The campus grounds team wants a driverless wheeled robot with an arm. It should patrol the paths, pick up bottles, cans and paper, and bring them back sorted into two kinds, with room for 5 litres and 3 kg of each. The college workshop will build and look after them, 20 a year. They have ordinary lathes, mills and welding gear and order in the rest, so they must be able to take it apart and mend it.

It has to pass a 900 mm doorway and fit a bay 1,350 mm long and 1,150 mm high when it's ready to drive. Aim for 90 kg, so two people can still push it. It should keep up with a walker (1.5 m/s), take our 7° ramps forwards and backwards fully loaded, park on them with the power off, roll forwards over 12 mm edges and turn round on a 3.6 m path. Rain shouldn't stop it, so IP43. Our chargers are 48 V, and a round takes two hours.

It needs to reach litter on the ground up to 400 mm ahead of its nose, and to grip things 75 mm thick. The workshop also wants to fit its own tools, so give the arm an ISO 9409-1-50-4-M6 mount. Besides its normal hand it should carry 4.2 kg there, at full stretch. People will be walking all round it: touching something with its front or tail must stop it, anyone must be able to stop it by hand, and neither the arm nor what it holds may drop if the power fails.

---

**Reaching the ground without tipping on the nose**

The arm's place settles most of the layout. I take 290 mm from shoulder to elbow, 351 mm from elbow to wrist, and a hand that hangs straight down to pick. The wrist joint then works 307 mm above the ground. On the cabin's roof the shoulder would stand 924 mm high, and the arm would reach the ground only √(641² − 617²) + 76 = 250 mm from its own axis. On a low deck ahead of the front wheels, 167 mm up, the shoulder is at 434 mm and the same arm reaches 704 mm. The nose is 208 mm ahead of the arm's axis, which leaves 496 mm beyond it. The deck wins, with a bin on each side of the arm.

The price is weight ahead of the front axle. The 11 kg battery therefore goes low behind the rear axle. Midway between the axles it would take 11 × 9.81 × 0.37 / 0.5 = 80 N off the driven wheels. With full bins and the arm folded across the deck I estimate the centre of mass 194 mm behind the front axle and 305 mm up, so the robot tips at 194/305 = 0.64 g. With 4.2 kg at full stretch that falls to about 0.36 g. The front brakes are sized to stay below this: two calipers of 20 N·m give 40/0.145 = 276 N, or 0.25 g.

The frame is mostly 30 × 30 × 2 mm S235 tube, sawn and MIG welded, which a plain workshop can repair. Two deck beams carry arm and bins. With the loaded arm stretched ahead, each sees about 59 N·m at its root, or some 32 MPa.

**Four wheels that stay down**

Skid steering would need no linkage, but it has to scrub the tyres sideways: 0.6 × 1,090 N × 0.25 m = 164 N·m, or 40 N·m at the wheels of each side. The drive I want turns one wheel a side, with 12 N·m rated and 35 N·m peak. So the front wheels steer, by a servo and two track rods, and a bought 48 V transaxle drives the rear. The inner wheel turns 35°, which gives a turning circle of 3.2 m over the bins.

A rigid frame would lift a driven wheel at every hollow. The rear axle rocks ±4° on one centre pivot, and the front axle swings ±3° on two links against spring dampers. Pivot holes are finished after welding, because the heat moves them, and shims take up the spans.

**Six joints, five sizes of cartridge**

Each joint is a cartridge with a frameless motor, strain wave reducer, crossed roller bearing, brake and drive board. It is built on the bench, slides into one link and is held by radial screws under a thin band. Motors built straight into the links would save pieces, but then a bad bearing means stripping the arm.

At full stretch, 764 mm, hand and load ask 5 × 9.81 × 0.764 = 37 N·m at the shoulder. The arm's own weight roughly doubles that, to about 74 N·m. The base joint's set, 0.75 N·m × 100 × 0.7 = 52.5 N·m, can't hold it. The shoulder gets a size 25 reducer at 160:1: 0.75 × 160 × 0.65 = 78 N·m. Its ring is 85 mm across in a 92 mm barrel, so the band there is only 0.5 mm thick and the neck's wall 2.6 mm. The elbow needs about 38 N·m and has 0.5 × 160 × 0.65 = 52. Base and forearm roll are rated at 52 and 31 N·m, and the two wrist joints at 10 N·m each. With 5 kg at the mount the wrist's tilt needs 5 × 9.81 × 0.123 = 6 N·m plus its own weight.

Spring-applied brakes hold without power: 0.7 × 160 = 112 N·m at the shoulder, 0.55 × 160 = 88 N·m at the elbow.

The five links are hollow and bent. A cutter can't hollow them from their ends, so they are sand cast in A356 with 4 mm walls, then bored. Printed sand moulds need no patterns, which suits 20 a year. Cartridge housings are turned from 6061.

**Hand, bins and touch**

A gear motor turns an M6 screw. Its nut rocks two knuckles, and links keep the fingers parallel. At 20% efficiency 0.5 N·m gives 628 N on the nut, and at least 45 N at each finger. The thread's slope is 0.06, below any likely friction, so the grip stays shut without power. It opens to 85 mm.

Each bin has a lift-out liner of about 6 litres. A floating band round its front and flanks presses on contact edges that switch within 2 mm. A steel bar behind the battery, bent round both corners of the tail, carries another edge. All three loops feed a relay whose contacts lie in series with three stop buttons, one on the rear wall and one on each flank.

**Shell, supply and leads**

Cabin and fenders are one vacuum-formed ASA skin, 3.2 mm thick. Folded panels would need seams just where the wheels throw water. Bins, pods and visors are sintered PA12, which needs no moulds. A sealed aluminium floor, foam gaskets and filtered fans protect the two shelves of electrics.

The battery is 48 V, 24 Ah. Converters give 24 V for the arm, 12 V for computer and lidar, and 5 V for small sensors. The lidar stands on a short mast, above the folded arm. The bus's supply and data wires run through the hollow joints from board to board. The wrist camera's USB plug won't pass their 7 mm bore, so its lead hangs outside through two eyes, with two coils for slack.

**Building and mending it**

Weld and coat the frame, hang both axles, screw in the wired shelves, then lower the body over them. Roof, hatches and sensors follow. The arm grows outward from its base, each cartridge plugged in before it goes home. Bins and wheels come next, the battery last. Later, two side hatches open the electrics, and the liners lift out by hand. To draw the battery, the bar and door behind it come off first.

**Against the brief**

- Doorway: met, 802 mm wide. The tail's edge stands 44 mm off the 714 mm fenders on each side, as it does behind.
- Bay: met, 1,211 mm long and 1,002 mm high.
- Mass: missed. My sum of the pieces is about 105 kg, to be weighed, and the scanner, front edge and rubber noses asked for below add to it. Can the grounds team accept that, if with full bins two people must share at least 111 × 9.81 × sin 7° = 133 N, plus rolling drag, to push it up a ramp?
- Speed: missed among people. On a clear path it does 2 m/s ahead. Astern, with the arm out or near people and obstacles it must keep to 0.3 m/s. A safety-rated outdoor laser scanner low on the nose must slow it for whoever is in its way, yet let it keep pace with a walker alongside; its room and view between the bins are still to be worked out. In a stop the safety relay cuts the front brakes' current, so they close at once. Left to the contactor they would close a second later, up to 2 m further on. The scanner's fields have to be worked out from the stopping distance down a 7° ramp, 2²/(2 × (0.25 − 0.12) × 9.81) = 1.6 m plus the controls' delay.
- Ramps: met for grip by calculation, at 0.6: 20° forwards and 9° backwards. Backing up 7° takes about 0.44, to be tested wet. The drive's torque isn't shown to be enough: at 7° each driven wheel needs about 11 of its 12 N·m, before scanner, edge and noses are added. Its peak of 35 covers a short climb, but the motor's heat on the longest ramp has to be worked out from the weighed mass. The front brakes alone hold 0.25 g against the 0.12 g of a 7° ramp.
- Edges: met forwards on dry paths, about 17 mm from rest at a grip of 0.6. An edge of 12 mm still needs a grip of about 0.52, so wet paths are to be tested. Astern the front wheels manage only about 6 mm.
- Turning: met, 3.2 m.
- IP43: to be tested.
- Two hours: to be tested. 1,150 Wh over an assumed 380 W gives 3 hours.
- 48 V supply: open until the grounds team confirms that its chargers suit lithium iron phosphate cells and the socket's 10 A.
- Ground reach: met, 496 mm.
- Grip: met, 85 mm.
- Tool mount: met for screws, dowel, centre recess and rim. The flange is 75 mm across where the standard has 63, and a tool that centres on the outside wouldn't fit that, so its last 6 mm are turned down to 63.
- 4.2 kg at the mount: not shown yet. The shoulder has only 5% in hand over an estimate, so the arm must be weighed and the sum redone, with a stronger motor if it falls short. With that load level in the fingertips the wrist's tilt needs about 15 N·m, above its rated 10, and at full stretch the shoulder needs about 82, above its 78. Both are below their peaks of 36 and 117, so only briefly; how long is to be settled before release.
- Litter: met for room, 6 litres and 3 kg in each bin. Patrolling, picking up flat paper and sorting aren't shown: their software isn't in the model yet, and must be written and tried on real litter.
- Stop on touch: partly missed. A leg can enter the 227 mm gap between the bands and meet the deck unsensed, and the folded arm, some 50 mm ahead of the deck, would hit a person first. A contact edge must bridge that gap level with the bands. Fixed there, it would stand in the hand's way: when the hand tilts back from the ground, its fingertips sweep through the gap, 316 mm from the wrist joint. An edge that makes way for them, or another path for the arm, has still to be worked out. At the tail a straight edge of 540 mm would leave 87 mm of each fender bare, so bar and edge reach round both corners. Their blunt ends face ahead, 52 mm further out than the bands, so driving forwards they could catch an ankle or a door post unsensed. A sloped rubber nose must lead past each end, and come off with the bar when a wheel has to. The edges stop it pushing; they don't cushion a blow at full speed, which the scanner has to prevent.
- Stop by hand: met. With a button on the rear wall alone, somebody at the side would have to walk round or stoop beside the arm, so each flank of the cabin has one too, in the same circuit. From the front, a push on a bin's band does the same.
- Power failure: met for all joints and the grip. The brakes hold 112 N·m against 82 at the shoulder, and 0.3 × 100 = 30 against 15 at the wrist's tilt.
- Repair: met, each joint comes out as a unit.
- Building: not shown. Castings, skin and sintered pieces are ordered in, but the cartridges' fits with 0.01 mm of play need a trial on the college's lathes.

The outer camera lead also limits the arm's base to 110° and the forearm's roll to 45° either way.

**Not yet fit to drive among walkers**

The model that follows has no laser scanner, no edge between the bins and no noses ahead of the tail bar's ends. Its release waits until all three are worked out and fitted, and the points left open above are settled.

design.py (build123d, millimetres) builds the pieces and their assembly, and ends with product, the parts list, where each made piece names the folder of its shop programs. Its other words: bodies: what moves as one, the first standing still; joins: how the copies of a body hold; joints: a tree, each at 0 in the pose drawn; stops: copies that meet at the end of a range; loops: pins that close a linkage; couples: gears, screws, belts and cables; rolls: how it runs on the floor; springs: their two ends; cables: drawn only; order: each copy with the way it comes from, and how far; show: about six seconds of the product at work; along: threaded on before the wire is fixed; carries: the load of its use; yearly: how many are made in a year; spec: the ratings, loads, sizes and flows of such a product; drives: what moves each axis; tools: tool points with their payload. Part 1 of 6:

FILE: design.py
"""Litter-picking patrol robot: a steered four-wheel chassis, a formed body, two bins and a six-axis arm with a gripper."""

import functools
import math
from collections import namedtuple

from build123d import *


# Wheels
AXLE_Y, AXLE_Z = 250, 145
WHEEL_X = 297
TYRE_WIDTH = 76
RIM_LIP, RIM_SEAT, RIM_BARREL = 107, 101, 97  # radii; the seat takes the tyre's bore of 202
RIM_DISC = (62, 14, 22)  # radius, back, face
SPOKES, SPOKE_WIDTH, SPOKE_SWEEP, SPOKE_BOW = 16, 4.5, 9, 2
HUB_D, HUB_Z = 46, (-25, 29)
WHEEL_BEARING = (17, 35, 10)  # 6003
WHEEL_CIRCLE = 92
CAP_SEAT, CAP_PRESS = (52, 3), 0.09  # diameter and depth in the rim
# The front wheels bear most of the weight, so they are braked too: enough to park on 14 degrees, too little to lift the rear
CALIPER_TORQUE = 20
WHEEL_DISC, WHEEL_DISC_CIRCLE = (140, -12, -10), 58  # diameter, back, face
CALIPER, CALIPER_Z, CALIPER_PITCH = (80, 36, 10, (0, -70)), (-48, 0), 51

# Frame, axles and rack
TUBE = (30, 2, 3)  # side, wall, corner
SLEEVE = (9, 12)  # bore, diameter; it keeps a bolt from crushing a tube
SLEEVE_WELD = 15  # across the chamfer that its weld fills, dressed flush
PLATE = 8
RAIL_X, RAIL_Z, RAIL_ENDS = 150, 255, (-400, 355)
POST_Y, POST_SIDE = 115, 20
BEAM_X, BEAM_END, BEAM_BOLTS = 70, -560, (-456, -516)
SWING_Y, SWING = 70, 3  # the front axle's pivots, and its swing each way
SWING_SHIM, SWING_WASHER, ROCK_SHIM, KINGPIN_SHIM = 2, 0.8, 1, 0.9  # packs of shims, picked to take up what the weldments stray
GUSSET = (130, 140, 3, 6)  # along the beam, along the link, thickness, width of its tips
ROCK_Z, ROCK = 203, 4  # the rear axle's centre pivot, and its rock each way: one wheel may stand 40 above the other
BOLSTER, CRADLE = 50, (436, 30, 40)  # the width of the tube that carries that pivot; the beam that rocks on it
PIVOT_BOSS = (22, 45.8)  # diameter, length
ROCK_BUFFER = (30, 20, 6)
STAY_Z, STAY_D = 106, 16
KINGPIN_X = 240
FRONT_BEAM = (360, 30, 40)
STEER_ARM = (28, 66)  # inward, rearward
PITMAN_X = 16
STEER = 26  # turns the inner wheel by 35 and the outer by 22
TRACK_ROD, ROD_END = (17, 130), (28, 10.5, 16, 48)  # across flats, length; head, its width, width over the spacers, reach
SERVO_POSTS, SERVO_Z = 60, 195
STUB_SPIGOT = (10, 4)
LUG_X = 127
DAMPER_Z, DAMPER_LENGTH, DAMPER_EYE = 188, 125, 30
SPRING_SEATS = (17, 108)
TOWER_NOTCH = (18, 12, 4)  # width, its end below the damper's upper pin, corner
TRAY_Z, TRAY_LENGTH, SHEET = (98, 230), 136, 3
CLINCH_HOLE = 5.4
# The battery lies low behind the rear axle, against the weight of arm and bins, and slides out by a door in the tail
BATTERY, BATTERY_Y, BATTERY_PLUG = (400, 144, 132), 370, (-40, 55, 112)
BATTERY_EARS = (3, (200, 222))  # thickness, heights of their screws
# A bar on two horns of the frame takes a blow from astern ahead of the battery. It is unscrewed to draw that out
GUARD, GUARD_Y, GUARD_Z, GUARD_PITCH = (740, 50, 12), 94, 122, 38  # width between the middles of its bent ends, height, thickness; behind the battery's middle; between its screws
GUARD_BEND = (66, 70)  # radius of its middle round the fenders' corners; reach of its ends, which leave the wheels free to come off
TAIL_EDGE, TAIL_LEAD_X = 25, 258  # side of the contact edge that it bears
SHELVES = ((354, -290, 290), (492, -140, 280))  # top, front, rear
SHELF_LIP, SHELF_SCREW = 30, 19
FLOOR_T = 1.5
FLOOR_SEAL = (8, 2.3, 6, 10)  # its lip, the lip's squeeze, its grip on the floor, its height
# Grommets: hole, bore, flange, panel
LEAD_GROMMET, FLOOR_GROMMET, LOOM_GROMMET, SHELF_GROMMET = (12, 7, 16, 3.2), (25, 19, 31, FLOOR_T), (40, 32, 48, FLOOR_T), (70, 64, 78, SHEET)
FRONT_WAY, BATTERY_WAY, REAR_WAY, RIGHT_WAY, LEFT_WAY = (12, -100), (8, 74), (0, 250), (-70, -92), (70, -92)  # for cables
FAN, FAN_FILTER = (80, 25, 76, 71.5), (88, 10)  # side, depth, duct, pitch of its screws; side, depth
TOP_PLATE_T = 5
AXLE_THREAD = 17.5  # length
# Bought units: size, shelf, place on it. The heavy ones stand over the driven axle
UNITS = {"Loudspeaker": ((120, 50, 108), 0, (0, -260)), "Traction controller": ((110, 150, 45), 0, (-76, 213)), "Contactor": ((50, 60, 60), 0, (-32, 104)),
         "Arm converter": ((110, 160, 50), 0, (76, 208)), "Computer converter": ((74, 74, 32), 0, (-96, 92)), "Sensor converter": ((50, 46, 24), 0, (-76, -88)),
         "Safety relay": ((90, 46, 60), 0, (-76, 22)), "Edge relay": ((80, 46, 40), 0, (-76, -32)), "Load module": ((80, 56, 30), 0, (85, 94)),
         "Computer": ((200, 140, 62), 1, (0, 205)), "Arm controller": ((150, 170, 70), 1, (-52, 40)), "Navigation unit": ((80, 76, 35), 1, (85, 85)), "Router": ((80, 76, 28), 1, (85, 0))}
UNIT_FOOT = 4
POWER_BOARD, POWER_BOARD_AT, POST_HEIGHT = (90, 120), (75, 0), 12
POWER_PLUGS = {"battery": (26, 48), "contactor": (4, 48), "traction": (-33, 34), "arm": (-33, 20), "steering": (-33, 6), "computer": (-33, -26), "sensors": (-33, -40),
               "charger": (34, 20), "switch": (34, 4), "coils": (32, -16), "relay": (34, -30), "stop signal": (32, -44)}

# Body. It is alike left and right, front and rear, about a middle that lies BODY_Y behind that of the wheelbase.
BODY_Y = 10
SKIRT_Z = 97
CABIN_TOP = 657
BODY_WALL = 3.2
CABIN = (256, 297)  # half width and half length at the top
CABIN_CORNER = (114, 166, 124)  # centre and radius
CABIN_LEAN = 7
CABIN_EDGE = 10
FENDER = (357, 448, 376)  # half width and half length at the skirt, height
FENDER_DRAFT = 3
FENDER_ROUNDS = (140, 120, 68)  # toward the nose, toward the waist, along the flank
WAIST = (34, 176)  # half width and height of the dip between the fenders
FENDER_BLEND = 22
ARCH_R = 162
BEAM_NOTCH = (190, 153)  # width, top
TAIL_NOTCH, TAIL_DOOR = (436, 237), (484, 144)  # width, top; width, height
TOP_OPENING = (324, 340, 30)
ROOF_SPOTS = (180, 110)
GRILLE = (52, 5, 7, 3, 438)  # columns, rows, pitch, hole, height of the lowest row
HATCH = (352, 201, 8, (0, 506.5))  # length, height, corner, centre
HATCH_SEAM = 0.6
BEDDING = 0.2  # of glue or sealant, on the free side of a formed sheet
HATCH_SCREWS = [(y * side, z) for side in (-1, 1) for y, z in ((120, 598), (167, 562), (167, 454), (130, 415))]
HATCH_SCREWS += [(-80, 415), (80, 415), (0, 598)]  # they keep the long edges down on the gasket
HATCH_GASKET = (14, 22)  # from the opening's edge
FOAM = (6, 4)  # a gasket's height, free and squeezed
POD_SECTIONS = [(255, 140, 150, 532, 26), (294, 136, 150, 522, 26), (358, 124, 150, 450, 20), (366, 108, 158, 440, 14)]  # x, length, bottom, top, corner
POD_PANEL = (94, 230, 10, (0, 315))
POD_LAMP = (70, 200, 4, (0, 315))
POD_SCREWS = [(y, z) for y in (-36, 36) for z in (438, 478)]
POD_LEAD = (0, 444)
VISOR_Z = (478, 540)
VISOR_GROW = (40, 33, 25)  # lips, seat of the window, seat of the lamp; beyond the cabin's top
VISOR_END = -246
WINDOW_Z, WINDOW_T, WINDOW_ARC = (488.5, 529.5), 2, 31
LAMP_ARC = 26
ROOF_WALL, LID_WALL = 3, 2.9
BORDER = (-10, -40, 680)  # size at its foot and at its top, beyond the cabin's; height
ROOF_GASKET = (-12, -20)
LID_SECTIONS = [(BORDER[2] + BEDDING / 2, 1, 25), (692, 0.86, 16), (702, 0.64, 9), (708, 0.4, 4), (710.5, 0.16, 0)]  # height, size, slope
MAST_Y = -67
MAST = (52, 68, 789)  # bore, diameter, top
COLLAR_FOOT = (43, 45, (0, -3.5))  # half width, half length, centre; the flare ends there in a rim of 1 or more
HEAD_D, HEAD_TOP = 116, 891
HEAD_EYE_Z = 858
HEAD_VENTS = (809, 841, 873)
LIDAR = (114, 26, 86, 108)  # diameter; tops of its base, window and cap
ANTENNA_REACH = 123  # from the centre of the cabin's corner
ANTENNA_LEG, LEG_HOLE = (16, 28, 4, (95, 0)), 5  # it passes the roof's border and stands on the top plate
LEAD_BUSH = (3.2, 4.8, 8)  # bore, diameter, flange; it lines the top plate for the antenna's lead
STALK = (16, 686, 743)  # diameter, foot, top
ANTENNA_PLUG = (24, 0, -10)  # the end of its TNC plug, from the top of the stalk
ANTENNA_THREAD, STALK_STUD = 15.875, 15  # 5/8-11 UNC, and its length

# Deck and bins
CARRIER_Z, BIN_FOOT, DECK_Z = 149, 155, 167
DECK_COVER = (92, 84)  # half width, length ahead of the arm
DECK_BACK = 64  # the deck's plates end this far behind it
DECK_LIP, LIP_SCREW_X = (320, 10), 68  # length, side
BIN = (227, 262, 40, 12)  # width, length, front and rear corners
BIN_RAKE = 2.5  # its top rises toward the body
BIN_AT = (231.5, -569)
BIN_TOP = 353
BIN_RIM = 26
BUMPER_Z, BUMPER_T = (178, 260), 4.4
# Each band floats on two contact edges in a recess of its bin; a push on its front or flank opens the stop circuit before it is half way to flush
BUMPER_EDGE, EDGE_ZS, EDGE_LEAD_Y = 10, (186, 252), 105
BUMPER_TRAVEL, BUMPER_PLAY = 5, 1
SONAR, SONAR_AT = (18, 20), (62, 207)

# Joint cartridges. z points to the output
BAND_FRONT = 12  # the band ends here
BAND_SHEET = 1
CAP_Z = (-3.5, 0.5)
FLANGE_BACK, FLANGE_WEB, FLANGE_FRONT = 1, 5, 11.5
FLANGE_SCREW_Z = 6.5
HALVES = (0, 180)  # a neck has two fans of screws, and a half of the band over each
HOUSING_FAN = 45
BAND_PLAY = 0.3  # the band turns with the output, clear of the neck behind
NECK_WALL = 4
Row = namedtuple("Row", "thread length tapped sunk fan")  # a neck's screws; sunk: below its round face; fan: how many stand in each
NECK_ROW, THIN_NECK_ROW = Row(4, 10, 7.5, 0.35, 3), Row(3, 8, 6.5, 0.1, 5)
SPLINE_PASS = 0.2  # a neck is bored at least this much wider than the circular spline that passes it
SLIP = 0.04  # play of a pilot, off its shaft
PRESS = 0.02
CUP_BOSS = 3.5
CLAMP_DISC, CLAMP_PILOT = 2.5, 1.5
CENTRING = 0.02  # play of the two pilots that centre the flexspline on the roller bearing
LOCATE = 0.01  # play of the three fits between circular spline and motor; each shield is turned to match its two neighbours
SHIELD_PILOTS, SHIELD_FLANGE = (3, 2.5), 1.5  # in the gear housing, in the motor housing; between them
# In J2 and J3 the circular spline fills the barrel. It is stacked between gear housing and shield, with a spigot in each; its screws hold the shield too, and the motor is screwed to that
SPIGOT, SHIELD_FLOOR, HEAD_POCKET = 1.8, 3, {3: 6.5, 4: 8.2}  # a spigot's length; the shield's thickness under the screws' heads; diameter of their pockets
RING_LEDGE = (3.5, 2)  # width and thickness; it carries the outer ring where the cup is wider than the bearing
NIP = 0.2  # the roller bearing's outer ring stands this much proud of its seat, so that its cap bears on it even at its least width
CLAMP_RIM, RING_SHIM = 3, 0.3  # the clamp disc seats solid on the flange; a shim under its rim is picked to nip the inner ring by 0.02
BEARING_SHIM = (21, 23.8, 0.9)  # picked to leave the motor's shaft 0.03 of end play, against the wave generator's thrust both ways
MOTOR_BEARING = (15, 24, 5)  # 6802
SHAFT_END, SHAFT_BORE, SHAFT_FLAT = 14, 10, 6.4
WAVE_PRESS, JOURNAL_PRESS = 0.012, 0.006  # interference; each nose is ground to match the bore of its wave generator
CABLE_TUBE, TUBE_MOUTH = (7, 9), 8  # bore, and that of its seats
TUBE_BUSH = (11, 6)  # diameter, length; in the motor shaft's tail, it keeps the output encoder's disc within 0.05 of the axis
BOARD_POSTS = 22
BOARD_D, BOARD_HOLE, BOARD_T = 58, 11, 1.6
# Plus, RS-485 and minus of the bus come in on one side of the board and go on from the other. Each has an angled plug of its own, which passes the cable tube
BUS_IN, BUS_OUT = ((-5.5, 18.5), (0, 19.4), (6, 18.5)), ((-5.5, -18.5), (7, -19.2), (0, -18.5))
TOOL_PLUG, BRAKE_PLUG = (21.8, -7.2), (0, 24.3)
# The motor's plug stands on its housing, and the board goes down onto its pins: it fits one way only, and the board's screws keep it home
PHASE_PINS, PHASE_PIN = [(-25.2, y) for y in (-8, 0, 8)], (2, 4.5, 3, 5)  # diameter and length of its nose, and of its solder cup
PIN_SOCKET = (2.8, 3, 4)  # its hole in the board; its height and diameter above that
PLUG_WALL, PLUG_PLAY = 1.2, 0.2
LEAD_HOLE, LEAD_PITCH = 3, 6
# Each encoder reads a disc of 32 and 31 pole pairs. Their field dies away within 3, so neither chip feels the other disc
CODE_DISC, CODE_GAP, CODE_TRACKS = (30, 3.2), 1.4, 11.25  # diameter, thickness; from the board; radius between its two tracks
BRAKE_FLANGE = 2
# In J1 to J4 the bridge's heat leaves the board by a gap pad and a block, into the brake's body and the motor housing that it is clamped to. The wrist's motors take too little to need them
HEAT_BLOCK, GAP_PAD = (19.2, 5, 8), 1.25  # length, thickness, width; the pad's free thickness, which the board's screws squeeze by a fifth
EFFICIENCY = {100: 0.7, 160: 0.65}  # of a reducer, by its ratio
JOINT_SPEED = 180  # degrees a second


class Cartridge:
    """The sizes of one cartridge, and the heights that follow from them. stacked: the thickness of a shield that lies on the circular spline; shares: the pieces that it takes from its kin."""

    def __init__(self, name, d, band, fan, screw_z, bearing, seal, reducer, spline, cup, motor, collar, brake, grams, sheet=BAND_SHEET, stacked=0, kin=None, shares=()):
        self.name, self.d, self.screw_z, self.bearing, self.seal, self.grams = name, d, screw_z, bearing, seal, grams
        self.reducer, self.spline, self.cup, self.motor, self.collar, self.brake = reducer, spline, cup, motor, collar, brake
        self.sheet, self.stacked, self.kin, self.shares = sheet, stacked, kin, shares
        self.fan, self.neck, self.edge = fan, d - 2 * sheet, BAND_FRONT - band
        self.seat = self.neck - 2 * NECK_WALL  # of the flange
        self.bore = max(self.seat, spline.d + SPLINE_PASS)  # for the gear housing
        self.rim = max(self.bore - 1, spline.d - SPLINE_PASS) / 2  # of the housings behind their seat
        self.row = THIN_NECK_ROW if self.bore > self.seat else NECK_ROW
        self.bearing_z = CAP_Z[0] - bearing[2]
        self.cup_z = self.bearing_z - CLAMP_DISC
        self.spline_z = self.cup_z - cup.length
        self.spline_back = self.spline_z - spline.width
        self.shield_z = self.spline_back - 3
        self.gear_z = self.spline_z if stacked else self.shield_z + 1 - SHIELD_PILOTS[0]
        self.motor_z = self.spline_back - stacked if stacked else self.gear_z - SHIELD_FLANGE
        self.bore_z = self.motor_z - collar - 4 if self.bore > self.seat else self.edge - 5
        self.stack_z = self.motor_z + 0.5 - motor.overhang
        self.wall_z = self.stack_z - motor.stack - motor.overhang - 0.5
        self.journal_zs = (self.shield_z - MOTOR_BEARING[2], self.wall_z + 1 - MOTOR_BEARING[2])
        self.shim_z = self.journal_zs[1] - BEARING_SHIM[2]
        self.back_z = self.journal_zs[1] - 2
        self.board_z = self.back_z - BRAKE_FLANGE - brake.post
        self.plug_z = self.board_z + PIN_SOCKET[1] + PLUG_PLAY
        self.code_z = self.board_z + CODE_GAP
        self.end_z = self.board_z - BOARD_T - CODE_GAP - CODE_DISC[1]


Reducer = namedtuple("Reducer", "size ratio rated peak")  # N m, here and below
RingGear = namedtuple("RingGear", "d width circle screws teeth thread spigot", defaults=(3, 0))  # teeth: their pitch diameter
Cup = namedtuple("Cup", "length boss bore circle screws thread")
Motor = namedtuple("Motor", "d stack overhang gap bore rated peak leads wire")  # its three leads leave the winding this far from the axis
Brake = namedtuple("Brake", "name d coil length flat post torque grams")  # the motor's plug stands beside the flat
# Each brake holds its joint's greatest load, and slips below its reducer's peak torque
BIG_BRAKE, LIGHT_BRAKE, SLIM_BRAKE = Brake("Big", 56, 54, 14, 22, 18, 1.0, 150), Brake("Light", 56, 54, 14, 22, 18, 0.55, 150), Brake("Slim", 51, 38, 10, 18.5, 13, 0.3, 75)
MIDDLE_BRAKE = Brake("Middle", 56, 54, 12, 22, 16, 0.7, 130)
LARGE = Cartridge("Large", 92, 38, 45, -19, (40, 65, 10), (45, 52), Reducer(20, 100, 52, 107), RingGear(70, 7.5, 62, 16, 50.8), Cup(21.3, 32, 16, 24, 8, 5),
                  Motor(70, 10, 5, 51, 40, 0.75, 2.1, 28.5, 2), 18.5, BIG_BRAKE, (130, 56, 84, 193, 72, 93, 67))
MEDIUM = Cartridge("Medium", 85, 38, 45, -19, (30, 55, 10), (35, 42), Reducer(17, 100, 31, 70), RingGear(60, 6.5, 54, 16, 43.2), Cup(21.4, 27.2, 11, 19, 6, 5),
                   Motor(60, 10, 4.5, 43, 33, 0.5, 1.4, 25.2, 2), 3.5, LIGHT_BRAKE, (75, 30, 45, 140, 54, 70, 50))
SMALL = Cartridge("Small", 75, 28, 28, -10, (25, 41, 8), (30, 37), Reducer(14, 100, 10, 36), RingGear(50, 6, 44, 8, 35.6), Cup(18.5, 23, 11, 17, 6, 4),
                  Motor(50, 8, 4, 35, 26, 0.25, 0.7, 21.4, 1.2), 3.5, SLIM_BRAKE, (45, 18, 27, 85, 33, 29, 21))
# J2 and J3 hold the arm's weight and the payload at full reach within their rated torques. Their motors' peaks are those of the boards' current limits, 24 and 17 A
HEAVY = Cartridge("Heavy", LARGE.d, 38, 45, -19, LARGE.bearing, LARGE.seal, Reducer(25, 160, 87, 229), RingGear(85, 10, 75, 16, 63.5, 4, 67), Cup(21.8, 40, 20, 30, 8, 5),
                  LARGE.motor._replace(peak=1.125), 3.5, MIDDLE_BRAKE, (210, 84, 126, 193, 72, 93, 67),
                  sheet=0.5, stacked=5.5, kin=LARGE, shares=("bearing cap", "lip seal", "roller outer", "roller inner", "ring shim", "cable tube"))
COMPACT = Cartridge("Compact", MEDIUM.d, 38, 45, -19, (35, 60, 10), (40, 47), Reducer(20, 160, 52, 120), LARGE.spline._replace(spigot=54), LARGE.cup,
                    MEDIUM.motor._replace(peak=0.8), MEDIUM.collar, LIGHT_BRAKE, (130, 56, 84, 140, 54, 80, 58),
                    stacked=5.6, kin=MEDIUM, shares=("motor housing", "cable tube", "band"))
CARTRIDGES = (LARGE, HEAVY, COMPACT, MEDIUM, SMALL, SMALL)

# Arm. Each link is drawn with x ahead, y to the left and z up, as it stands with all axes at zero.
ARM_Y = -502
SHOULDER_HEIGHT = 267
UPPER_ARM = (53.5, 284.5)  # J2 to J3: ahead, up
FOREARM = (77.5, 342.5)  # J3 to J5: ahead, down
WRIST = (76, 97)  # J5 to the tool flange: ahead, down
POSE = (-7.5, 36, -55.5, 0, 19.5, -10)
STOWED = (-90, -48, -34, 0, 82, -80)  # for driving: folded across the deck, with the gripper over the right bin
# The arm's own ranges. On the vehicle, software keeps it clear of body, bins and ground, and for the outer lead J1 within 110 and J4 within 45 of straight ahead
LIMITS = ((-360, 360), (-118, 120), (-225, 11), (-360, 360), (-97, 180), (-360, 360))
PARTINGS = (125, 66, 56, 171, 2, 61)  # where each pair of links parts, along their axis
LINK_WALL = 4
ARM_FOOT = (126, 8, 110)  # diameter, thickness, bolt circle
TOOL_CIRCLE, TOOL_RECESS, TOOL_DOWEL = 50, 31.5, 6  # ISO 9409-1-50-4-M6
TOOL_RIM = (63, 6)  # diameter and length, for tools that centre on the outside
DIAMOND = (6, 1.5, 30)  # the dowel's head: length, width of its two lands, angle of its flats
DOWEL_COLLAR, DOWEL_SINK = (8, 1.8), (8.5, 2)  # diameter and height of its collar, and of the counterbore in which the flange shuts that in
# Sections of the flowing links: y, z of one edge; y, z of the other; x of the middle; half the thickness
SHOULDER_ROWS = [(46, -113, -46, -113, 0, 46), (46, -100, -46, -100, 0, 46), (38, -78, -47, -72, 0, 43), (29, -60, -49, -30, 0, 45), (28, -51, -53, 18, 0, 46),
                 (30, -47, -36, 48, 0, 46), (34, -46, 4, 46, 0, 46), (37, -46, 26, 46, 0, 46), (40, -46, 40, 46, 0, 46)]
UPPER_ARM_ROWS = [(78, 46, 78, -46, 0, 46), (85, 47, 128, -42, 0, 44), (88, 50, 136, 20, 0, 41), (87, 55, 134, 90, 0, 40), (78, 59, 110, 156, 0, 40), (40, 59, 72, 154, 0, 41),
                  (-10, 58, 52, 146, 0, 42), (-42, 74, 46, 149, 0, 42), (-42, 128, 41, 160, 2, 42), (-45, 190, 34, 190, 12, 42), (-58, 238, 20, 222, 36, 42), (-68, 290, 12, 236, 53.5, 43),
                  (-55, 329, 15, 241, 53.5, 42.5), (-16, 327, 22, 242, 53.5, 42.5), (14, 327, 26, 242, 53.5, 42.5), (30, 327, 30, 242, 53.5, 42.5)]
ELBOW_ROWS = [(68, -42.5, 68, 42.5, 0, 42.5), (71, -42.5, 81, 42.5, 0, 42.5), (75, -43, 106, 36, 4, 42), (76, -48, 111, -14, 24, 40), (74, -54, 110, -72, 54, 39), (66, -58, 104, -126, 77.5, 39),
              (38, -56, 78, -141, 77.5, 41.5), (0, -54, 52, -138, 77.5, 43.5), (-38, -54, 45, -137, 77.5, 43.5), (-44, -90, 43, -139, 77.5, 43), (-42.5, -128, 42.5, -142, 77.5, 42.5), (-42.5, -145, 42.5, -145, 77.5, 42.5)]
FOREARM_ROWS = [(42.5, 159.5, -42.5, 159.5, 0, 42.5), (42.5, 148, -42.5, 150, 0, 42.5), (42, 128, -43, 141, 0, 42), (8, 124, -48, 134, 0, 37), (-31, 115, -67, 119, 0, 32), (-45, 72, -86, 76, 0, 29),
                (-47, 36, -90, 36, 0, 28), (-47, 10, -89, 10, 0, 28)]
WRIST_ROWS = [(14, 37.5, 14, -37.5, 0, 37.5), (17, 37.5, 26, -37.5, 0, 37.5), (20, 39, 50, -30, 0, 36), (19, 44, 54, 15, 0, 33), (12, 50, 48, 58, 0, 29), (-2, 58, 24, 84, 0, 25)]  # y, x of each edge
FOREARM_BARREL = (97, 22)  # depth behind the parting, radius of the end
WRIST_BARREL = (98, 18)
# The camera's hood lies across the wrist's top
HOOD_PLAN = [(46, -14, 5), (62, -14, 8), (97, 13, 12), (97, 74, 12), (46, 74, 8)]
HOOD_CROWN = [(46, -8, 5), (56, -8, 8), (76, 14, 12), (82, 70, 12), (46, 70, 8)]
HOOD_Z = (20, 46)  # shoulder, crown
HOOD_WALL, HOOD_PLAY, HOOD_FLOOR = 3.2, 0.3, 4
HOOD_SCREWS = [(63, 9), (84, 12)]
HOOD_PORT, BUNG_FLANGE = (16, 8, 13.5), 2  # width, height, above the wrist
WRIST_CAMERA_SIZE, WRIST_CAMERA_AT, CAMERA_SEAT = (36, 23), (71, 50), 24  # side, height
CAMERA_LEAD = 4.5
TOOL_SOCKET = (220, 19)  # angle, height
# The camera's lead runs through an eye on shoulder and elbow: each link's rows, a point in it, the way out to the eye, and the way of the lead
CLAMP_RAYS = {1: (SHOULDER_ROWS, (0, 0, -76), (0, 1, 0), (1, 0, 0)), 3: (ELBOW_ROWS, (77.5, 66, -100), (-3, 0, -2), (0, 1, 0))}
CLAMP_EYE = 12  # its height
LEAD_COIL = 19  # radius

# Gripper. z runs from the tool flange to the fingertips, x toward one finger; it is drawn open.
GRIPPER_D, GRIPPER_BORE = 68, 62
GRIPPER_SOCKET = (48, 47)  # angle, height
COUPLING_T = 10
HEAD_Z = (56, 64, 69, 112)  # spigot, shoulder, root of the fork, its end
FORK = (26, 40)  # inside, outside
KNUCKLE_PIVOT, LINK_PIVOT = (20, 84), (8, 105)
FINGER_LINK = 70
FINGER_ANGLES = (45, 5.5)  # open; shut, with the pads pressed together
KNUCKLE_LEVER = 11
CROSSHEAD, CROSSHEAD_SLOT = (24, 14), (7, 6.06)
KNUCKLE_T, LINK_T, FINGER_T = 8, 4, 17.8
GRIP_PIN = 4
GRIP_OPEN = 85
FINGER_TIP = 210
FINGER_BLADE = (28, 8, 10)  # width; its root, beyond the lower pin; the corners of its tip
PAD = (2, 44, 26)  # thickness, length, width
GRIP_DRIVE, GRIP_DRIVE_AT = (26, 18, 8), (315, (20, 38))  # length, width, height; angle, heights of its screws

UP = (Align.CENTER, Align.CENTER, Align.MIN)
DOWN = (Align.CENTER, Align.CENTER, Align.MAX)
CUT = Mode.SUBTRACT
SIDES = (-1, 1)  # right, left; front, rear
CENTRE = [(0, 0)]
ACROSS = Plane.YZ  # outlines in (y, z), heights along x
AHEAD = Plane.XZ  # outlines in (x, z), heights along -y
FLIP = Rot(180, 0, 0)
TURN = Rot(0, 0, 180)


# ---------------------------------------------------------------- Drawing aids

def faired(points, t):
    """The point at t on the cubic B-spline of a control polygon; t = 1 lies by its second point."""
    k = min(max(int(t), 1), len(points) - 3)
    u = t - k
    weights = ((1 - u) ** 3, 3 * u ** 3 - 6 * u * u + 4, -3 * u ** 3 + 3 * u * u + 3 * u + 1, u ** 3)
    return tuple(sum(w * p[i] for w, p in zip(weights, points[k - 1:k + 3])) / 6 for i in range(len(points[0])))


def run_out(points):
    """A control polygon with a point added at each end, so that its curve starts and ends on the given ones."""
    beyond = lambda a, b: tuple(2 * p - q for p, q in zip(a, b))
    return [beyond(points[0], points[1]), *points, beyond(points[-1], points[-2])]


def polar(radius, count, start=0):
    return [(radius * math.cos(a), radius * math.sin(a)) for a in (math.radians(start + 360 * k / count) for k in range(count))]


def corners(x, y, centre=(0, 0)):
    return [(centre[0] + i * x, centre[1] + j * y) for i in SIDES for j in SIDES]


def outline(points):
    """A face through corners (x, y), or (x, y, radius) where the corner is rounded."""
    with BuildSketch(mode=Mode.PRIVATE) as sketch:
        turn = sum(a[0] * b[1] - b[0] * a[1] for a, b in zip(points, [*points[1:], points[0]]))
        Polygon(*[p[:2] for p in points[::1 if turn > 0 else -1]], align=None)
        for x, y, radius in (p for p in points if len(p) > 2):
            fillet(sketch.vertices().sort_by_distance((x, y, 0))[0], radius)
    return sketch.sketch.face()


def oblong(width, depth, radius, centre=(0, 0)):
    """The corners of a rectangle with rounded corners."""
    return [(centre[0] + i * width / 2, centre[1] + j * depth / 2, *([radius] if radius else [])) for i, j in ((-1, -1), (1, -1), (1, 1), (-1, 1))]


def slab(points, start, end, plane=Plane.XY, mode=Mode.ADD):
    """Feature: an outline, extruded between two heights above a plane."""
    extrude(plane.offset(start) * outline(points), end - start, dir=plane.z_dir, mode=mode)


def turned(profile, plane=Plane.XY, mode=Mode.ADD):
    """Feature: a profile of (radius, height), revolved about the plane's normal."""
    revolve(plane * (Plane.XZ * outline(profile)), Axis(plane.origin, plane.z_dir), mode=mode)


def rounds(spots, d, start, end, plane=Plane.XY, mode=Mode.ADD):
    """Feature: a round boss at each spot of a plane, between two heights."""
    with Locations(*[plane * Pos(x, y, min(start, end)) for x, y in spots]):
        Cylinder(d / 2, abs(end - start), align=UP, mode=mode)


def holes(spots, d, start, end, plane=Plane.XY):
    rounds(spots, d, start, end, plane, CUT)


def lofted(sections, plane=Plane.XY, mode=Mode.ADD, ruled=True):
    """Feature: a loft through (height, outline) sections."""
    loft([plane.offset(height) * outline(points) for height, points in sections], ruled=ruled, mode=mode)


def tube(bore, d, start, end, plane=Plane.XY, mode=Mode.ADD):
    turned([(bore / 2, start), (d / 2, start), (d / 2, end), (bore / 2, end)], plane, mode)


def facing(angle):
    """The plane through the z axis that looks out at an angle; its spots are (z, aside), its heights radii."""
    return Plane((0, 0, 0), x_dir=(0, 0, 1), z_dir=(*polar(1, 1, angle)[0], 0))


# A machined hole. Lists of them shape a piece, place its screws, and tell the shop what to drill.
Bore = namedtuple("Bore", "at along d depth kind through sink")
PITCH = {2: 0.4, 2.5: 0.45, 3: 0.5, 4: 0.7, 5: 0.8, 6: 1, 8: 1.25, 10: 1.5, 12: 1.75, ANTENNA_THREAD: 2.309}
CLEAR = {2.5: 2.9, 3: 3.4, 4: 4.5, 5: 5.5, 6: 6.6, 8: 9}
SUNK_HEAD = 2.24  # ISO 10642, in diameters


def bores(spots, d, start, end, plane=Plane.XY, kind="drill", through=True, sink=0):
    return [Bore(plane.from_local_coords((x, y, start)), plane.z_dir * math.copysign(1, end - start), d, abs(end - start), kind, through, sink) for x, y in spots]


def clearance(spots, thread, start, end, plane=Plane.XY, sunk=False):
    return bores(spots, CLEAR[thread], start, end, plane, sink=SUNK_HEAD * thread * sunk)


def tapped(spots, thread, start, end, plane=Plane.XY, through=False):
    return bores(spots, thread, start, end, plane, "tap", through)


def reamed(spots, d, start, end, plane=Plane.XY):
    return bores(spots, d, start, end, plane, "ream")


def carried(place, listed):
    """The same holes, on something that stands at a place."""
    return [h._replace(at=(place * Pos(h.at)).position, along=(place * Pos(h.along)).position - place.position) for h in listed]


def seats(listed, below=0.0):
    """Where the screw of each hole stands."""
    return [Location(Plane(h.at + h.along * below, z_dir=-h.along)) for h in listed]


def drilled(listed):
    """Feature: machined holes, with their countersinks and, if blind, the drill's point."""
    tools = []
    for hole, seat in zip(listed, seats(listed)):
        r, z = hole.d / 2, -hole.depth
        side = [(hole.sink / 2, 0.3), (hole.sink / 2, 0), (r, r - hole.sink / 2)] if hole.sink else [(r, 0.3)]
        side.append((r, z))
        if hole.kind == "tap" and not hole.through:
            r, z = r - PITCH[hole.d] / 2, z - 2 * PITCH[hole.d]
            side += [(r, -hole.depth), (r, z)]
        section = Face(Wire.make_polygon([(x, 0, y) for x, y in [(0, 0.3), *side, (0, z - 0.6 * r * (not hole.through))]]))
        tools.append(seat * Solid.revolve(section, 360, Axis.Z))
    add(tools, mode=CUT)


# ---------------------------------------------------------------- Standard parts

def hexagon(across, start, end, mode=Mode.ADD):
    slab(polar(across / math.sqrt(3), 6), start, end, mode=mode)


def shank(d, length):
    return [(d / 2, 0.12 * d - length), (0.38 * d, -length), (0, -length)]


@functools.cache
def make_cap_screw(d, length):  # ISO 4762
    head = {2.5: 4.5, 3: 5.5, 4: 7, 5: 8.5, 6: 10, 8: 13}[d] / 2
    with BuildPart() as screw:
        turned([(0, d), (0.9 * head, d), (head, 0.9 * d), (head, 0), (d / 2, 0), *shank(d, length)])
        hexagon(0.8 * d, 0.45 * d, d, CUT)
    return screw.part


@functools.cache
def make_button_screw(d, length):  # ISO 7380
    with BuildPart() as screw:
        turned([(0, 0.55 * d), (0.4 * d, 0.55 * d), (0.86 * d, 0.24 * d), (0.95 * d, 0.08 * d), (0.95 * d, 0), (d / 2, 0), *shank(d, length)])
        hexagon(0.62 * d, 0.2 * d, 0.55 * d, CUT)
    return screw.part


@functools.cache
def make_sunk_screw(d, length):  # ISO 10642
    with BuildPart() as screw:
        turned([(0, 0), (SUNK_HEAD * d / 2, 0), (d / 2, (1 - SUNK_HEAD) * d / 2), *shank(d, length)])
        hexagon(0.62 * d, -0.44 * d, 0, CUT)
    return screw.part


@functools.cache
def make_tapping_screw(d, length):
    with BuildPart() as screw:
        turned([(0, 0.83 * d), (0.62 * d, 0.83 * d), (0.95 * d, 0.48 * d), (0.95 * d, 0), (d / 2, 0), (d / 2, 0.8 * d - length), (0.1 * d, -length), (0, -length)])
        for size in ((d, 0.2 * d), (0.2 * d, d)):
            slab(oblong(*size, 0), 0.4 * d, d, mode=CUT)
    return screw.part


@functools.cache
def make_set_screw(d):  # ISO 4026, 4 long
    with BuildPart() as screw:
        turned([(0, 0), (d / 2, 0), *shank(d, 4)])
        hexagon(d / 2, -d / 2, 0, CUT)
    return screw.part


@functools.cache
def make_wheel_bolt():  # ISO 4017 M8 x 20
    with BuildPart() as bolt:
        hexagon(13, 0, 5.3)
        turned([(0, 0), (4, 0), *shank(8, 20)])
    return bolt.part


@functools.cache
def make_lock_nut(d):  # ISO 7040
    across, body, height = {8: (13, 6.8, 9.2), 12: (18, 10.8, 14.4)}[d]
    with BuildPart() as nut:
        hexagon(across, 0, body)
        rounds(CENTRE, 0.92 * across, body, height)
        holes(CENTRE, d, 0, height)
    return nut.part


@functools.cache
def make_jam_nut():  # ISO 4032 M10
    with BuildPart() as nut:
        hexagon(16, 0, 8.4)
        holes(CENTRE, 10, 0, 8.4)
    return nut.part


@functools.cache
def make_flanged_nut(d, length, flange, height):
    """An M4 clinch nut or press-in insert; its shank lies below z = 0."""
    with BuildPart() as nut:
        turned([(2, -length), (d / 2, -length), (d / 2, 0), (flange / 2, 0), (flange / 2, height), (2, height)])
    return nut.part


def grommet_bead(hole, panel):
    """The tapered bead that snaps out behind the panel."""
    return [(hole, -panel), (hole + 0.8, -panel), (hole - 0.5, -panel - 2)]


@functools.cache
def make_grommet(size):
    """The panel lies below z = 0. The skin of a blind one, which is pierced for its leads, is left out"""
    hole, bore, flange, panel = size[0] / 2, size[1] / 2, size[2] / 2, size[3]
    with BuildPart() as grommet:
        turned([(bore, 2), (flange, 2, 1.5), (flange, 0), (hole, 0), *grommet_bead(hole, panel), (bore, -panel - 2)])
    return grommet.part


@functools.cache
def make_lead_grommet(lead):
    hole, bore, flange, panel = *(d / 2 for d in LEAD_GROMMET[:3]), LEAD_GROMMET[3]
    with BuildPart() as grommet:
        turned([(lead / 2 + 0.05, 2), (flange, 2, 1.5), (flange, 0), (hole, 0), *grommet_bead(hole, panel), (bore, -panel - 2), (bore, 1), (lead / 2 + 0.05, 1)])
    return grommet.part


@functools.cache
def make_lead_bush():
    bore, d, flange = LEAD_BUSH
    with BuildPart() as bush:
        tube(bore, flange, -1, 0)
        tube(bore, d, 0, TOP_PLATE_T + 1)
    return bush.part


def make_cable_gland():  # M16 x 1.5
    with BuildPart() as gland:
        turned([(0, -12), (8, -12), (8, 0), (9.3, 0), (9.3, 1), (8, 1), (8, 9), (9.3, 9), (9.3, 23, 4), (0, 23)])
        hexagon(19, 1, 5.5)
        hexagon(19, 9, 17)
        holes(CENTRE, 4.7, -12, 23)
    return gland.part


def make_gland_nut():
    with BuildPart() as nut:
        hexagon(22, 0, 5)
        holes(CENTRE, 16, 0, 5)
    return nut.part


@functools.cache
def make_shoulder_screw(length):  # ISO 7379, shoulder 10, M8
    with BuildPart() as screw:
        turned([(0, 7), (8, 7), (8, 0), (4.98, 0), (4.98, -length), (4, -length), *shank(8, length + 13)])
        hexagon(5, 3, 7, CUT)
    return screw.part


@functools.cache
def make_pivot_bush():  # PTFE-lined flanged bush 10 x 12 x 9; its flange lies below z = 0
    with BuildPart() as bush:
        turned([(5.01, -1), (9, -1), (9, 0), (6, 0), (6, 8), (5.01, 8)])
    return bush.part


@functools.cache
def make_ring(bore, d, height):
    with BuildPart() as ring:
        tube(bore, d, 0, height)
    return ring.part


@functools.cache
def make_dowel(d, length):  # ISO 8734
    with BuildPart() as pin:
        Cylinder(d / 2, length, align=UP)
        chamfer(pin.edges().filter_by(GeomType.CIRCLE), 0.1 * d)
    return pin.part


@functools.cache
def make_bearing_ring(size, outer):
    """The inner ring of a sealed ball bearing, or its outer ring with the seals."""
    bore, r, width = size[0] / 2, size[1] / 2, size[2]
    race, rim = bore + 0.32 * (r - bore), r - 0.3 * (r - bore)
    with BuildPart() as ring:
        if outer:
            turned([(race + 0.03, 0.3), (rim, 0.3), (rim, 0), (r - 0.3, 0), (r, 0.3), (r, width - 0.3), (r - 0.3, width), (rim, width), (rim, width - 0.3), (race + 0.03, width - 0.3)])
        else:
            turned([(bore, 0.3), (bore + 0.3, 0), (race, 0), (race, width), (bore + 0.3, width), (bore, width - 0.3)])
    return ring.part


@functools.cache
def make_roller_ring(j, outer):
    bore, r, width = j.bearing[0] / 2, j.bearing[1] / 2, j.bearing[2]
    way, seat, pitch = (1, r, (bore + r) / 2 + 0.03) if outer else (-1, bore, (bore + r) / 2)
    with BuildPart() as ring:
        turned([(seat, 0.3), (seat - 0.3 * way, 0), (pitch + 0.5 * way, 0), (pitch, 1), (pitch, width / 2 - 1.5), (pitch + 1.5, width / 2), (pitch, width / 2 + 1.5), (pitch, width - 1),
                (pitch + 0.5 * way, width), (seat - 0.3 * way, width), (seat, width - 0.3)], Plane.XY.offset(j.bearing_z))
    return ring.part


# ---------------------------------------------------------------- Frame

RAIL_BOTTOM, RAIL_TOP = RAIL_Z - TUBE[0] / 2, RAIL_Z + TUBE[0] / 2
CROSS_YS = (RAIL_ENDS[0] + TUBE[0] / 2, -POST_Y, POST_Y)
CROSS_HALF = RAIL_X - TUBE[0] / 2
HANGER_FACE = RAIL_X + PLATE / 2


def box_tube(start, end, plane, high=TUBE[0], side=TUBE[0]):
    _, wall, corner = TUBE
    slab(oblong(side, high, corner), start, end, plane)
    slab(oblong(side - 2 * wall, high - 2 * wall, corner - wall), start, end, plane, CUT)


def plate(points, machined, cut=(), thickness=PLATE):
    """A laser-cut plate with its cut holes (spots, diameter) and its machined ones."""
    with BuildPart() as piece:
        slab(points, 0, thickness)
        for spots, d in cut:
            holes(spots, d, 0, thickness)
        if machined:
            drilled(machined)
    return piece.part


RAIL_HOLES = bores([(0, -POST_Y), (0, POST_Y)], SLEEVE[1] + 0.1, TUBE[0] / 2, -TUBE[0] / 2, sink=SLEEVE_WELD)
DECK_BEAM_HOLES = bores([(0, y) for y in BEAM_BOLTS], SLEEVE[1] + 0.1, TUBE[0] / 2, -TUBE[0] / 2, sink=SLEEVE_WELD)
VENT = bores(CENTRE, 4, TUBE[0] / 2, TUBE[0] / 2 - TUBE[1], AHEAD)
BOLSTER_VENT = bores(CENTRE, 4, -TUBE[0] / 2, TUBE[1] - TUBE[0] / 2)
DROP = RAIL_BOTTOM - CARRIER_Z
TAIL_HALF = BATTERY[0] / 2 + 2


@functools.cache
def make_rail():
    with BuildPart() as rail:
        box_tube(-RAIL_ENDS[1], -RAIL_ENDS[0], AHEAD)
        drilled(RAIL_HOLES)
    return rail.part


@functools.cache
def make_cross_tube():
    with BuildPart() as cross:
        box_tube(-CROSS_HALF, CROSS_HALF, ACROSS)
        drilled(VENT)
    return cross.part


@functools.cache
def make_drop_post():
    with BuildPart() as post:
        box_tube(-DROP / 2, DROP / 2, Plane.XY)
        drilled(VENT)
    return post.part


@functools.cache
def make_deck_beam():
    with BuildPart() as beam:
        box_tube(-RAIL_ENDS[0] - TUBE[0], -BEAM_END, AHEAD)
        split(bisect_by=Plane((0, BEAM_END + TUBE[0] / 2, 0), z_dir=(0, 1, 1)))
        drilled(DECK_BEAM_HOLES)
    return beam.part


def make_tube_sleeve():
    return make_ring(*SLEEVE, TUBE[0])


def make_beam_sleeve():
    return make_ring(*SLEEVE, FRONT_BEAM[2])


def make_bolster():
    with BuildPart() as bolster:
        box_tube(-CROSS_HALF, CROSS_HALF, ACROSS, side=BOLSTER)
        drilled(BOLSTER_VENT)
    return bolster.part


def make_tail_tube():
    with BuildPart() as tail:
        box_tube(-TAIL_HALF, TAIL_HALF, ACROSS)
        drilled(VENT)
    return tail.part


# Pivot holes are drilled and reamed in line after welding
HANGER_HOLES = tapped([(-SWING_Y, AXLE_Z)], 8, PLATE, 0, through=True)
PIN_HOLE = reamed(CENTRE, 10, PLATE, 0)
LUG_HIGH = DAMPER_Z - AXLE_Z - FRONT_BEAM[2] / 2 - PLATE


@functools.cache
def make_hanger():
    return plate([(-70, RAIL_BOTTOM), (-90, AXLE_Z - 12, 16), (-24, STAY_Z - 15, 10), (16, STAY_Z - 15, 10), (30, RAIL_BOTTOM)], HANGER_HOLES, [([(-24, 185)], 64)])


@functools.cache
def make_pivot_plate():
    return plate([(-40, RAIL_Z + 6 - ROCK_Z), (-13, -15, 14), (13, -15, 14), (40, RAIL_Z + 6 - ROCK_Z)], PIN_HOLE)


@functools.cache
def make_damper_tower():
    """Its notch keeps it clear of the damper's spring and upper seat."""
    foot = RAIL_BOTTOM + TUBE[2] - DAMPER_Z - DAMPER_LENGTH
    width, below, corner = TOWER_NOTCH
    half = [(width / 2, -below, corner), (width / 2, foot), (20, foot), (15, LUG_HIGH)]
    return plate(half + [(-x, *rest) for x, *rest in half[::-1]], PIN_HOLE)


@functools.cache
def make_tower_cap():
    """Carries the second cheek of the damper's upper eye."""
    with BuildPart() as cap:
        slab(oblong(DAMPER_EYE + 2 * PLATE, 30, 0), 0, PLATE)
    return cap.part


@functools.cache
def make_damper_lug():
    return plate([(-15, -LUG_HIGH), (15, -LUG_HIGH), (13, 13, 12), (-13, 13, 12)], PIN_HOLE)


def stay_end():
    """The inside of the body's sill, seen from the foot of its stay."""
    return Plane(Pos(-HANGER_FACE, 0, -STAY_Z) * Location(SILL.offset(-BODY_WALL)))


def stay_thread():
    return tapped(SILL_SPOT, 5, 0, -10, stay_end())


@functools.cache
def make_sill_stay():
    with BuildPart() as stay:
        rounds(CENTRE, STAY_D, 0, FENDER[0], ACROSS)
        split(bisect_by=stay_end(), keep=Keep.BOTTOM)
        drilled(stay_thread())
    return stay.part


def channel(half, web, tip, start, end):
    """Feature: sheet bent to a U along y, from the outside of its web to the tips of its legs."""
    inner = web + math.copysign(SHEET, tip - web)
    slab([(-half, tip), (-half, web, 2 * SHEET), (half, web, 2 * SHEET), (half, tip), (half - SHEET, tip), (half - SHEET, inner, SHEET), (SHEET - half, inner, SHEET), (SHEET - half, tip)], -end, -start, AHEAD)


# Tray, lugs and battery are drawn about the battery's middle
TRAY_HALF, TRAY_FLOOR = TAIL_HALF + PLATE + SHEET, TRAY_Z[0] + SHEET
TRAY_BOLTS = [(side * 35, TRAY_Z[1] - 14) for side in SIDES]
HORN_X, EAR_Y = TAIL_HALF + PLATE / 2, BATTERY[1] / 2 - BATTERY_EARS[0]
EAR_HOLES = clearance([(side * HORN_X, z) for side in SIDES for z in BATTERY_EARS[1]], 4, -BATTERY[1] / 2, -EAR_Y, AHEAD)
TRAY_THREADS = tapped(TRAY_BOLTS, 6, PLATE, 0, through=True)
EAR_THREADS = tapped([(z, PLATE / 2) for z in BATTERY_EARS[1]], 4, EAR_Y, EAR_Y - 11, ACROSS)

GUARD_THREADS = tapped([(GUARD_Z + side * GUARD_PITCH / 2, PLATE / 2) for side in SIDES], 5, GUARD_Y, GUARD_Y - 10, ACROSS)
GUARD_HOLES = clearance(corners(HORN_X, GUARD_PITCH / 2), 5, -GUARD[2] / 2, GUARD[2] / 2, AHEAD)
GUARD_LEAD_HOLE = bores([(TAIL_LEAD_X, 0)], CLEAR[5], -GUARD[2] / 2, GUARD[2] / 2, AHEAD)


@functools.cache
def make_tray_lug():
    low, high = (GUARD_Z + side * GUARD[1] / 2 for side in SIDES)
    horn = [(30, 195, 20), (GUARD_Y - 20, low, 2), (GUARD_Y, low), (GUARD_Y, high), (EAR_Y, 180, 10)]
    return plate([(-21, RAIL_TOP + 5, 5), (-50, 204, 8), *horn, (EAR_Y, 232), (21, RAIL_TOP + 5, 5)], TRAY_THREADS + EAR_THREADS + GUARD_THREADS)


def tail_wrap(inner, outer, high):
    """A strip across the tail and round both its corners, between two distances from the guard's middle."""
    (radius, reach), half = GUARD_BEND, GUARD[0] / 2
    plan = lambda beyond, end: [(-half - beyond, -end), (-half - beyond, beyond, radius + beyond), (half + beyond, beyond, radius + beyond), (half + beyond, -end)]
    with BuildPart(mode=Mode.PRIVATE) as strip:
        slab(plan(outer, reach), -high / 2, high / 2)
        slab(plan(inner, reach + 1), -high / 2, high / 2, mode=CUT)
    return strip.part


def make_tail_guard():
    with BuildPart() as guard:
        add(tail_wrap(-GUARD[2] / 2, GUARD[2] / 2, GUARD[1]))
        drilled(GUARD_HOLES + GUARD_LEAD_HOLE)
    return guard.part


def make_tail_edge():
    return tail_wrap(GUARD[2] / 2, GUARD[2] / 2 + TAIL_EDGE, TAIL_EDGE)


def make_battery_tray():
    with BuildPart() as tray:
        channel(TRAY_HALF, *TRAY_Z, -TRAY_LENGTH / 2, TRAY_LENGTH / 2)
        holes(TRAY_BOLTS, CLEAR[6], -TRAY_HALF, TRAY_HALF, ACROSS)
    return tray.part


def make_battery():
    (width, depth, height), (*spot, plug_top) = BATTERY, BATTERY_PLUG
    floor = Plane.XY.offset(TRAY_FLOOR)
    with BuildPart() as battery:
        slab(oblong(width, depth, 2), 0, height, floor)
        slab(oblong(2 * TRAY_HALF, 38, 3, (0, sum(BATTERY_EARS[1]) / 2)), -depth / 2, -EAR_Y, AHEAD)
        slab(oblong(80, 50, 4, spot), plug_top - 10, height, floor, CUT)
        slab(oblong(44, 24, 3, spot), plug_top - 10, plug_top, floor)  # keyed plug
        slab(oblong(100, 26, 8, (0, TRAY_FLOOR + height / 2)), -depth / 2, 20 - depth / 2, AHEAD, CUT)  # hand hold
        drilled(EAR_HOLES)
    return battery.part


# ---------------------------------------------------------------- Rack

SHELF_HALF = RAIL_X - POST_SIDE / 2
FLOOR_Z = (SHELVES[0][0], SHELVES[0][0] + FLOOR_T)
FAN_SPOTS = corners(FAN[3] / 2, FAN[3] / 2)
POST_TOP = CABIN_TOP - BODY_WALL - TOP_PLATE_T
POST_HOLES = tapped(CENTRE, 8, RAIL_TOP, RAIL_TOP + 17) + tapped(CENTRE, 8, POST_TOP, POST_TOP - 17) + tapped(
    [(0, top - SHELF_SCREW) for top, *_ in SHELVES], 6, POST_SIDE / 2, -POST_SIDE / 2, ACROSS, through=True)
POWER_BOARD_SPOTS = corners(POWER_BOARD[0] / 2 - 5, POWER_BOARD[1] / 2 - 5)


def unit_spots(size, centre=(0, 0)):
    """Light units stand on two screws, heavy ones on four."""
    spots = corners(size[0] / 2 - 10, size[1] / 2 - 10, centre)
    return spots if size[0] * size[1] > 10000 else spots[::3]


def shelf_spots(level):
    return [spot for size, shelf, centre in UNITS.values() if shelf == level for spot in unit_spots(size, centre)]


def fixing_cuts(level, d=CLINCH_HOLE):
    """The holes (diameter, x, y) for what stands on a shelf."""
    return [(d, *spot) for spot in shelf_spots(level)]


def shelf_windows(level):
    """A shelf is lightened under each heavy unit, between its four screws."""
    return [(min(size[:2]) - 30, *centre) for size, shelf, centre in UNITS.values() if shelf == level and len(unit_spots(size)) == 4]


FLOOR_WAYS = [(FLOOR_GROMMET, BATTERY_WAY), (FLOOR_GROMMET, REAR_WAY), (LOOM_GROMMET, FRONT_WAY)]
SHELF_CUTS = (fixing_cuts(0) + shelf_windows(0) + [(size[2] + 2, *spot) for size, spot in FLOOR_WAYS] + [(100, side * 65, -180) for side in SIDES],
              fixing_cuts(1) + shelf_windows(1) + [(SHELF_GROMMET[0], *spot) for spot in (RIGHT_WAY, LEFT_WAY)])


def make_shelf(level):
    top, front, rear = SHELVES[level]
    with BuildPart() as shelf:
        channel(SHELF_HALF, top, top - SHELF_LIP, front, rear)
        holes([(side * POST_Y, top - SHELF_SCREW) for side in SIDES], CLEAR[6], -RAIL_X, RAIL_X, ACROSS)
        for d, *spot in SHELF_CUTS[level]:
            holes([spot], d, top - SHEET, top)
        if level == 0:
            drilled(POWER_BOARD_THREADS)
    return shelf.part


POWER_BOARD_THREADS = carried(Pos(*POWER_BOARD_AT), tapped(POWER_BOARD_SPOTS, 2.5, SHELVES[0][0], SHELVES[0][0] - SHEET, through=True))


def floor_plan(inset):
    """The free edge of the floor's seal, drawn in by so much."""
    with BuildSketch(mode=Mode.PRIVATE) as plan:
        with BuildLine():
            Spline(*[at + inward * inset for at, inward in floor_rim()], periodic=True)
        make_face()
    return plan.sketch.face()


@functools.cache
def floor_rim(count=280):
    level = Plane.XY.offset((sum(FLOOR_Z) + FLOOR_SEAL[3]) / 2)
    rim = level.to_local_coords(body_skin(BODY_WALL - FLOOR_SEAL[1], SKIRT_Z - 10).split(level).faces().sort_by(Axis.Z)[0].outer_wire())
    stations = [(rim @ (k / count), Vector(0, 0, 1).cross(rim % (k / count))) for k in range(count)]
    sense = math.copysign(1, -sum(side.dot(at) for at, side in stations))
    return [(at + (0, BODY_Y), side * sense) for at, side in stations]


def make_cabin_floor():
    """Lies on the lower shelf, and shuts the cabin off from the wheels' spray; sealant fills the gap round the posts."""
    with BuildPart() as floor:
        extrude(Plane.XY.offset(FLOOR_Z[0]) * floor_plan(FLOOR_SEAL[0]), FLOOR_T, dir=(0, 0, 1))
        for post in corners(RAIL_X, POST_Y):
            slab(oblong(POST_SIDE + 1.4, POST_SIDE + 1.4, 1, post), *FLOOR_Z, mode=CUT)
        for d, *spot in fixing_cuts(0, CLEAR[4]) + [(size[0], *spot) for size, spot in FLOOR_WAYS] + [(CLEAR[2.5], h.at.X, h.at.Y) for h in POWER_BOARD_THREADS]:
            holes([spot], d, *FLOOR_Z)
    return floor.part


def make_floor_seal():
    """Drawn free, with its lip in the body's wall."""
    lip, _, grip, height = FLOOR_SEAL
    with BuildPart() as seal:
        for inset, thickness, mode in ((0, height, Mode.ADD), (lip + grip, height, CUT), (lip, FLOOR_T, CUT)):
            extrude(Plane.XY.offset((sum(FLOOR_Z) - thickness) / 2) * floor_plan(inset), thickness, dir=(0, 0, 1), mode=mode)
    return seal.part


@functools.cache
def make_fan():
    """One blows filtered air in over the upper shelf, the other draws it out under the roof. Its blades are left out"""
    side, depth, duct, _ = FAN
    with BuildPart() as fan:
        slab(oblong(side, side, 4), 0, depth)
        holes(CENTRE, duct, 0, depth)
        holes(FAN_SPOTS, 4.3, 0, depth)
        rounds(CENTRE, 31, 2, depth)
        slab(oblong(side, 3, 0), depth - 3, depth)
    return fan.part


@functools.cache
def make_fan_filter():
    """The louvred guard that holds the filter mat, which is changed from outside. It is bedded in sealant, and drawn without the mat"""
    side, depth = FAN_FILTER
    with BuildPart() as guard:
        slab(oblong(side, side, 6), 0, depth)
        holes(CENTRE, FAN[2], 0, depth)
        for y in range(-35, 36, 7):
            slab([(y + 4, 3), (y + 2.4, 3), (y - 4.6, depth), (y - 3, depth)], -FAN[2] / 2, FAN[2] / 2, ACROSS)
        holes(FAN_SPOTS, 5.8, 0, depth)
    return guard.part


@functools.cache
def make_rack_post():
    with BuildPart() as post:
        slab(oblong(POST_SIDE, POST_SIDE, 0), RAIL_TOP, POST_TOP)
        drilled(POST_HOLES)
    return post.part


def make_top_plate():
    """Carries the mast, the antennas, and the body by its top flange."""
    with BuildPart() as top:
        slab([(-200, -145, 20), (200, -145, 20), (200, 250, 20), (-200, 250, 20)], 0, TOP_PLATE_T)
        holes([(h.at.X, h.at.Y) for h in LEG_HOLES], LEG_HOLE, 0, TOP_PLATE_T)
        slab(oblong(260, 196, 25, (0, 113)), 0, TOP_PLATE_T, mode=CUT)
        holes([(0, MAST_Y)], 40, 0, TOP_PLATE_T)
        holes([(x, y + MAST_Y) for x, y in MAST_SPOTS], 5, 0, TOP_PLATE_T)
        holes(corners(RAIL_X, POST_Y, (0, -BODY_Y)), CLEAR[8], 0, TOP_PLATE_T)
        holes(corners(*ROOF_SPOTS), CLEAR[5], 0, TOP_PLATE_T)
    return top.part
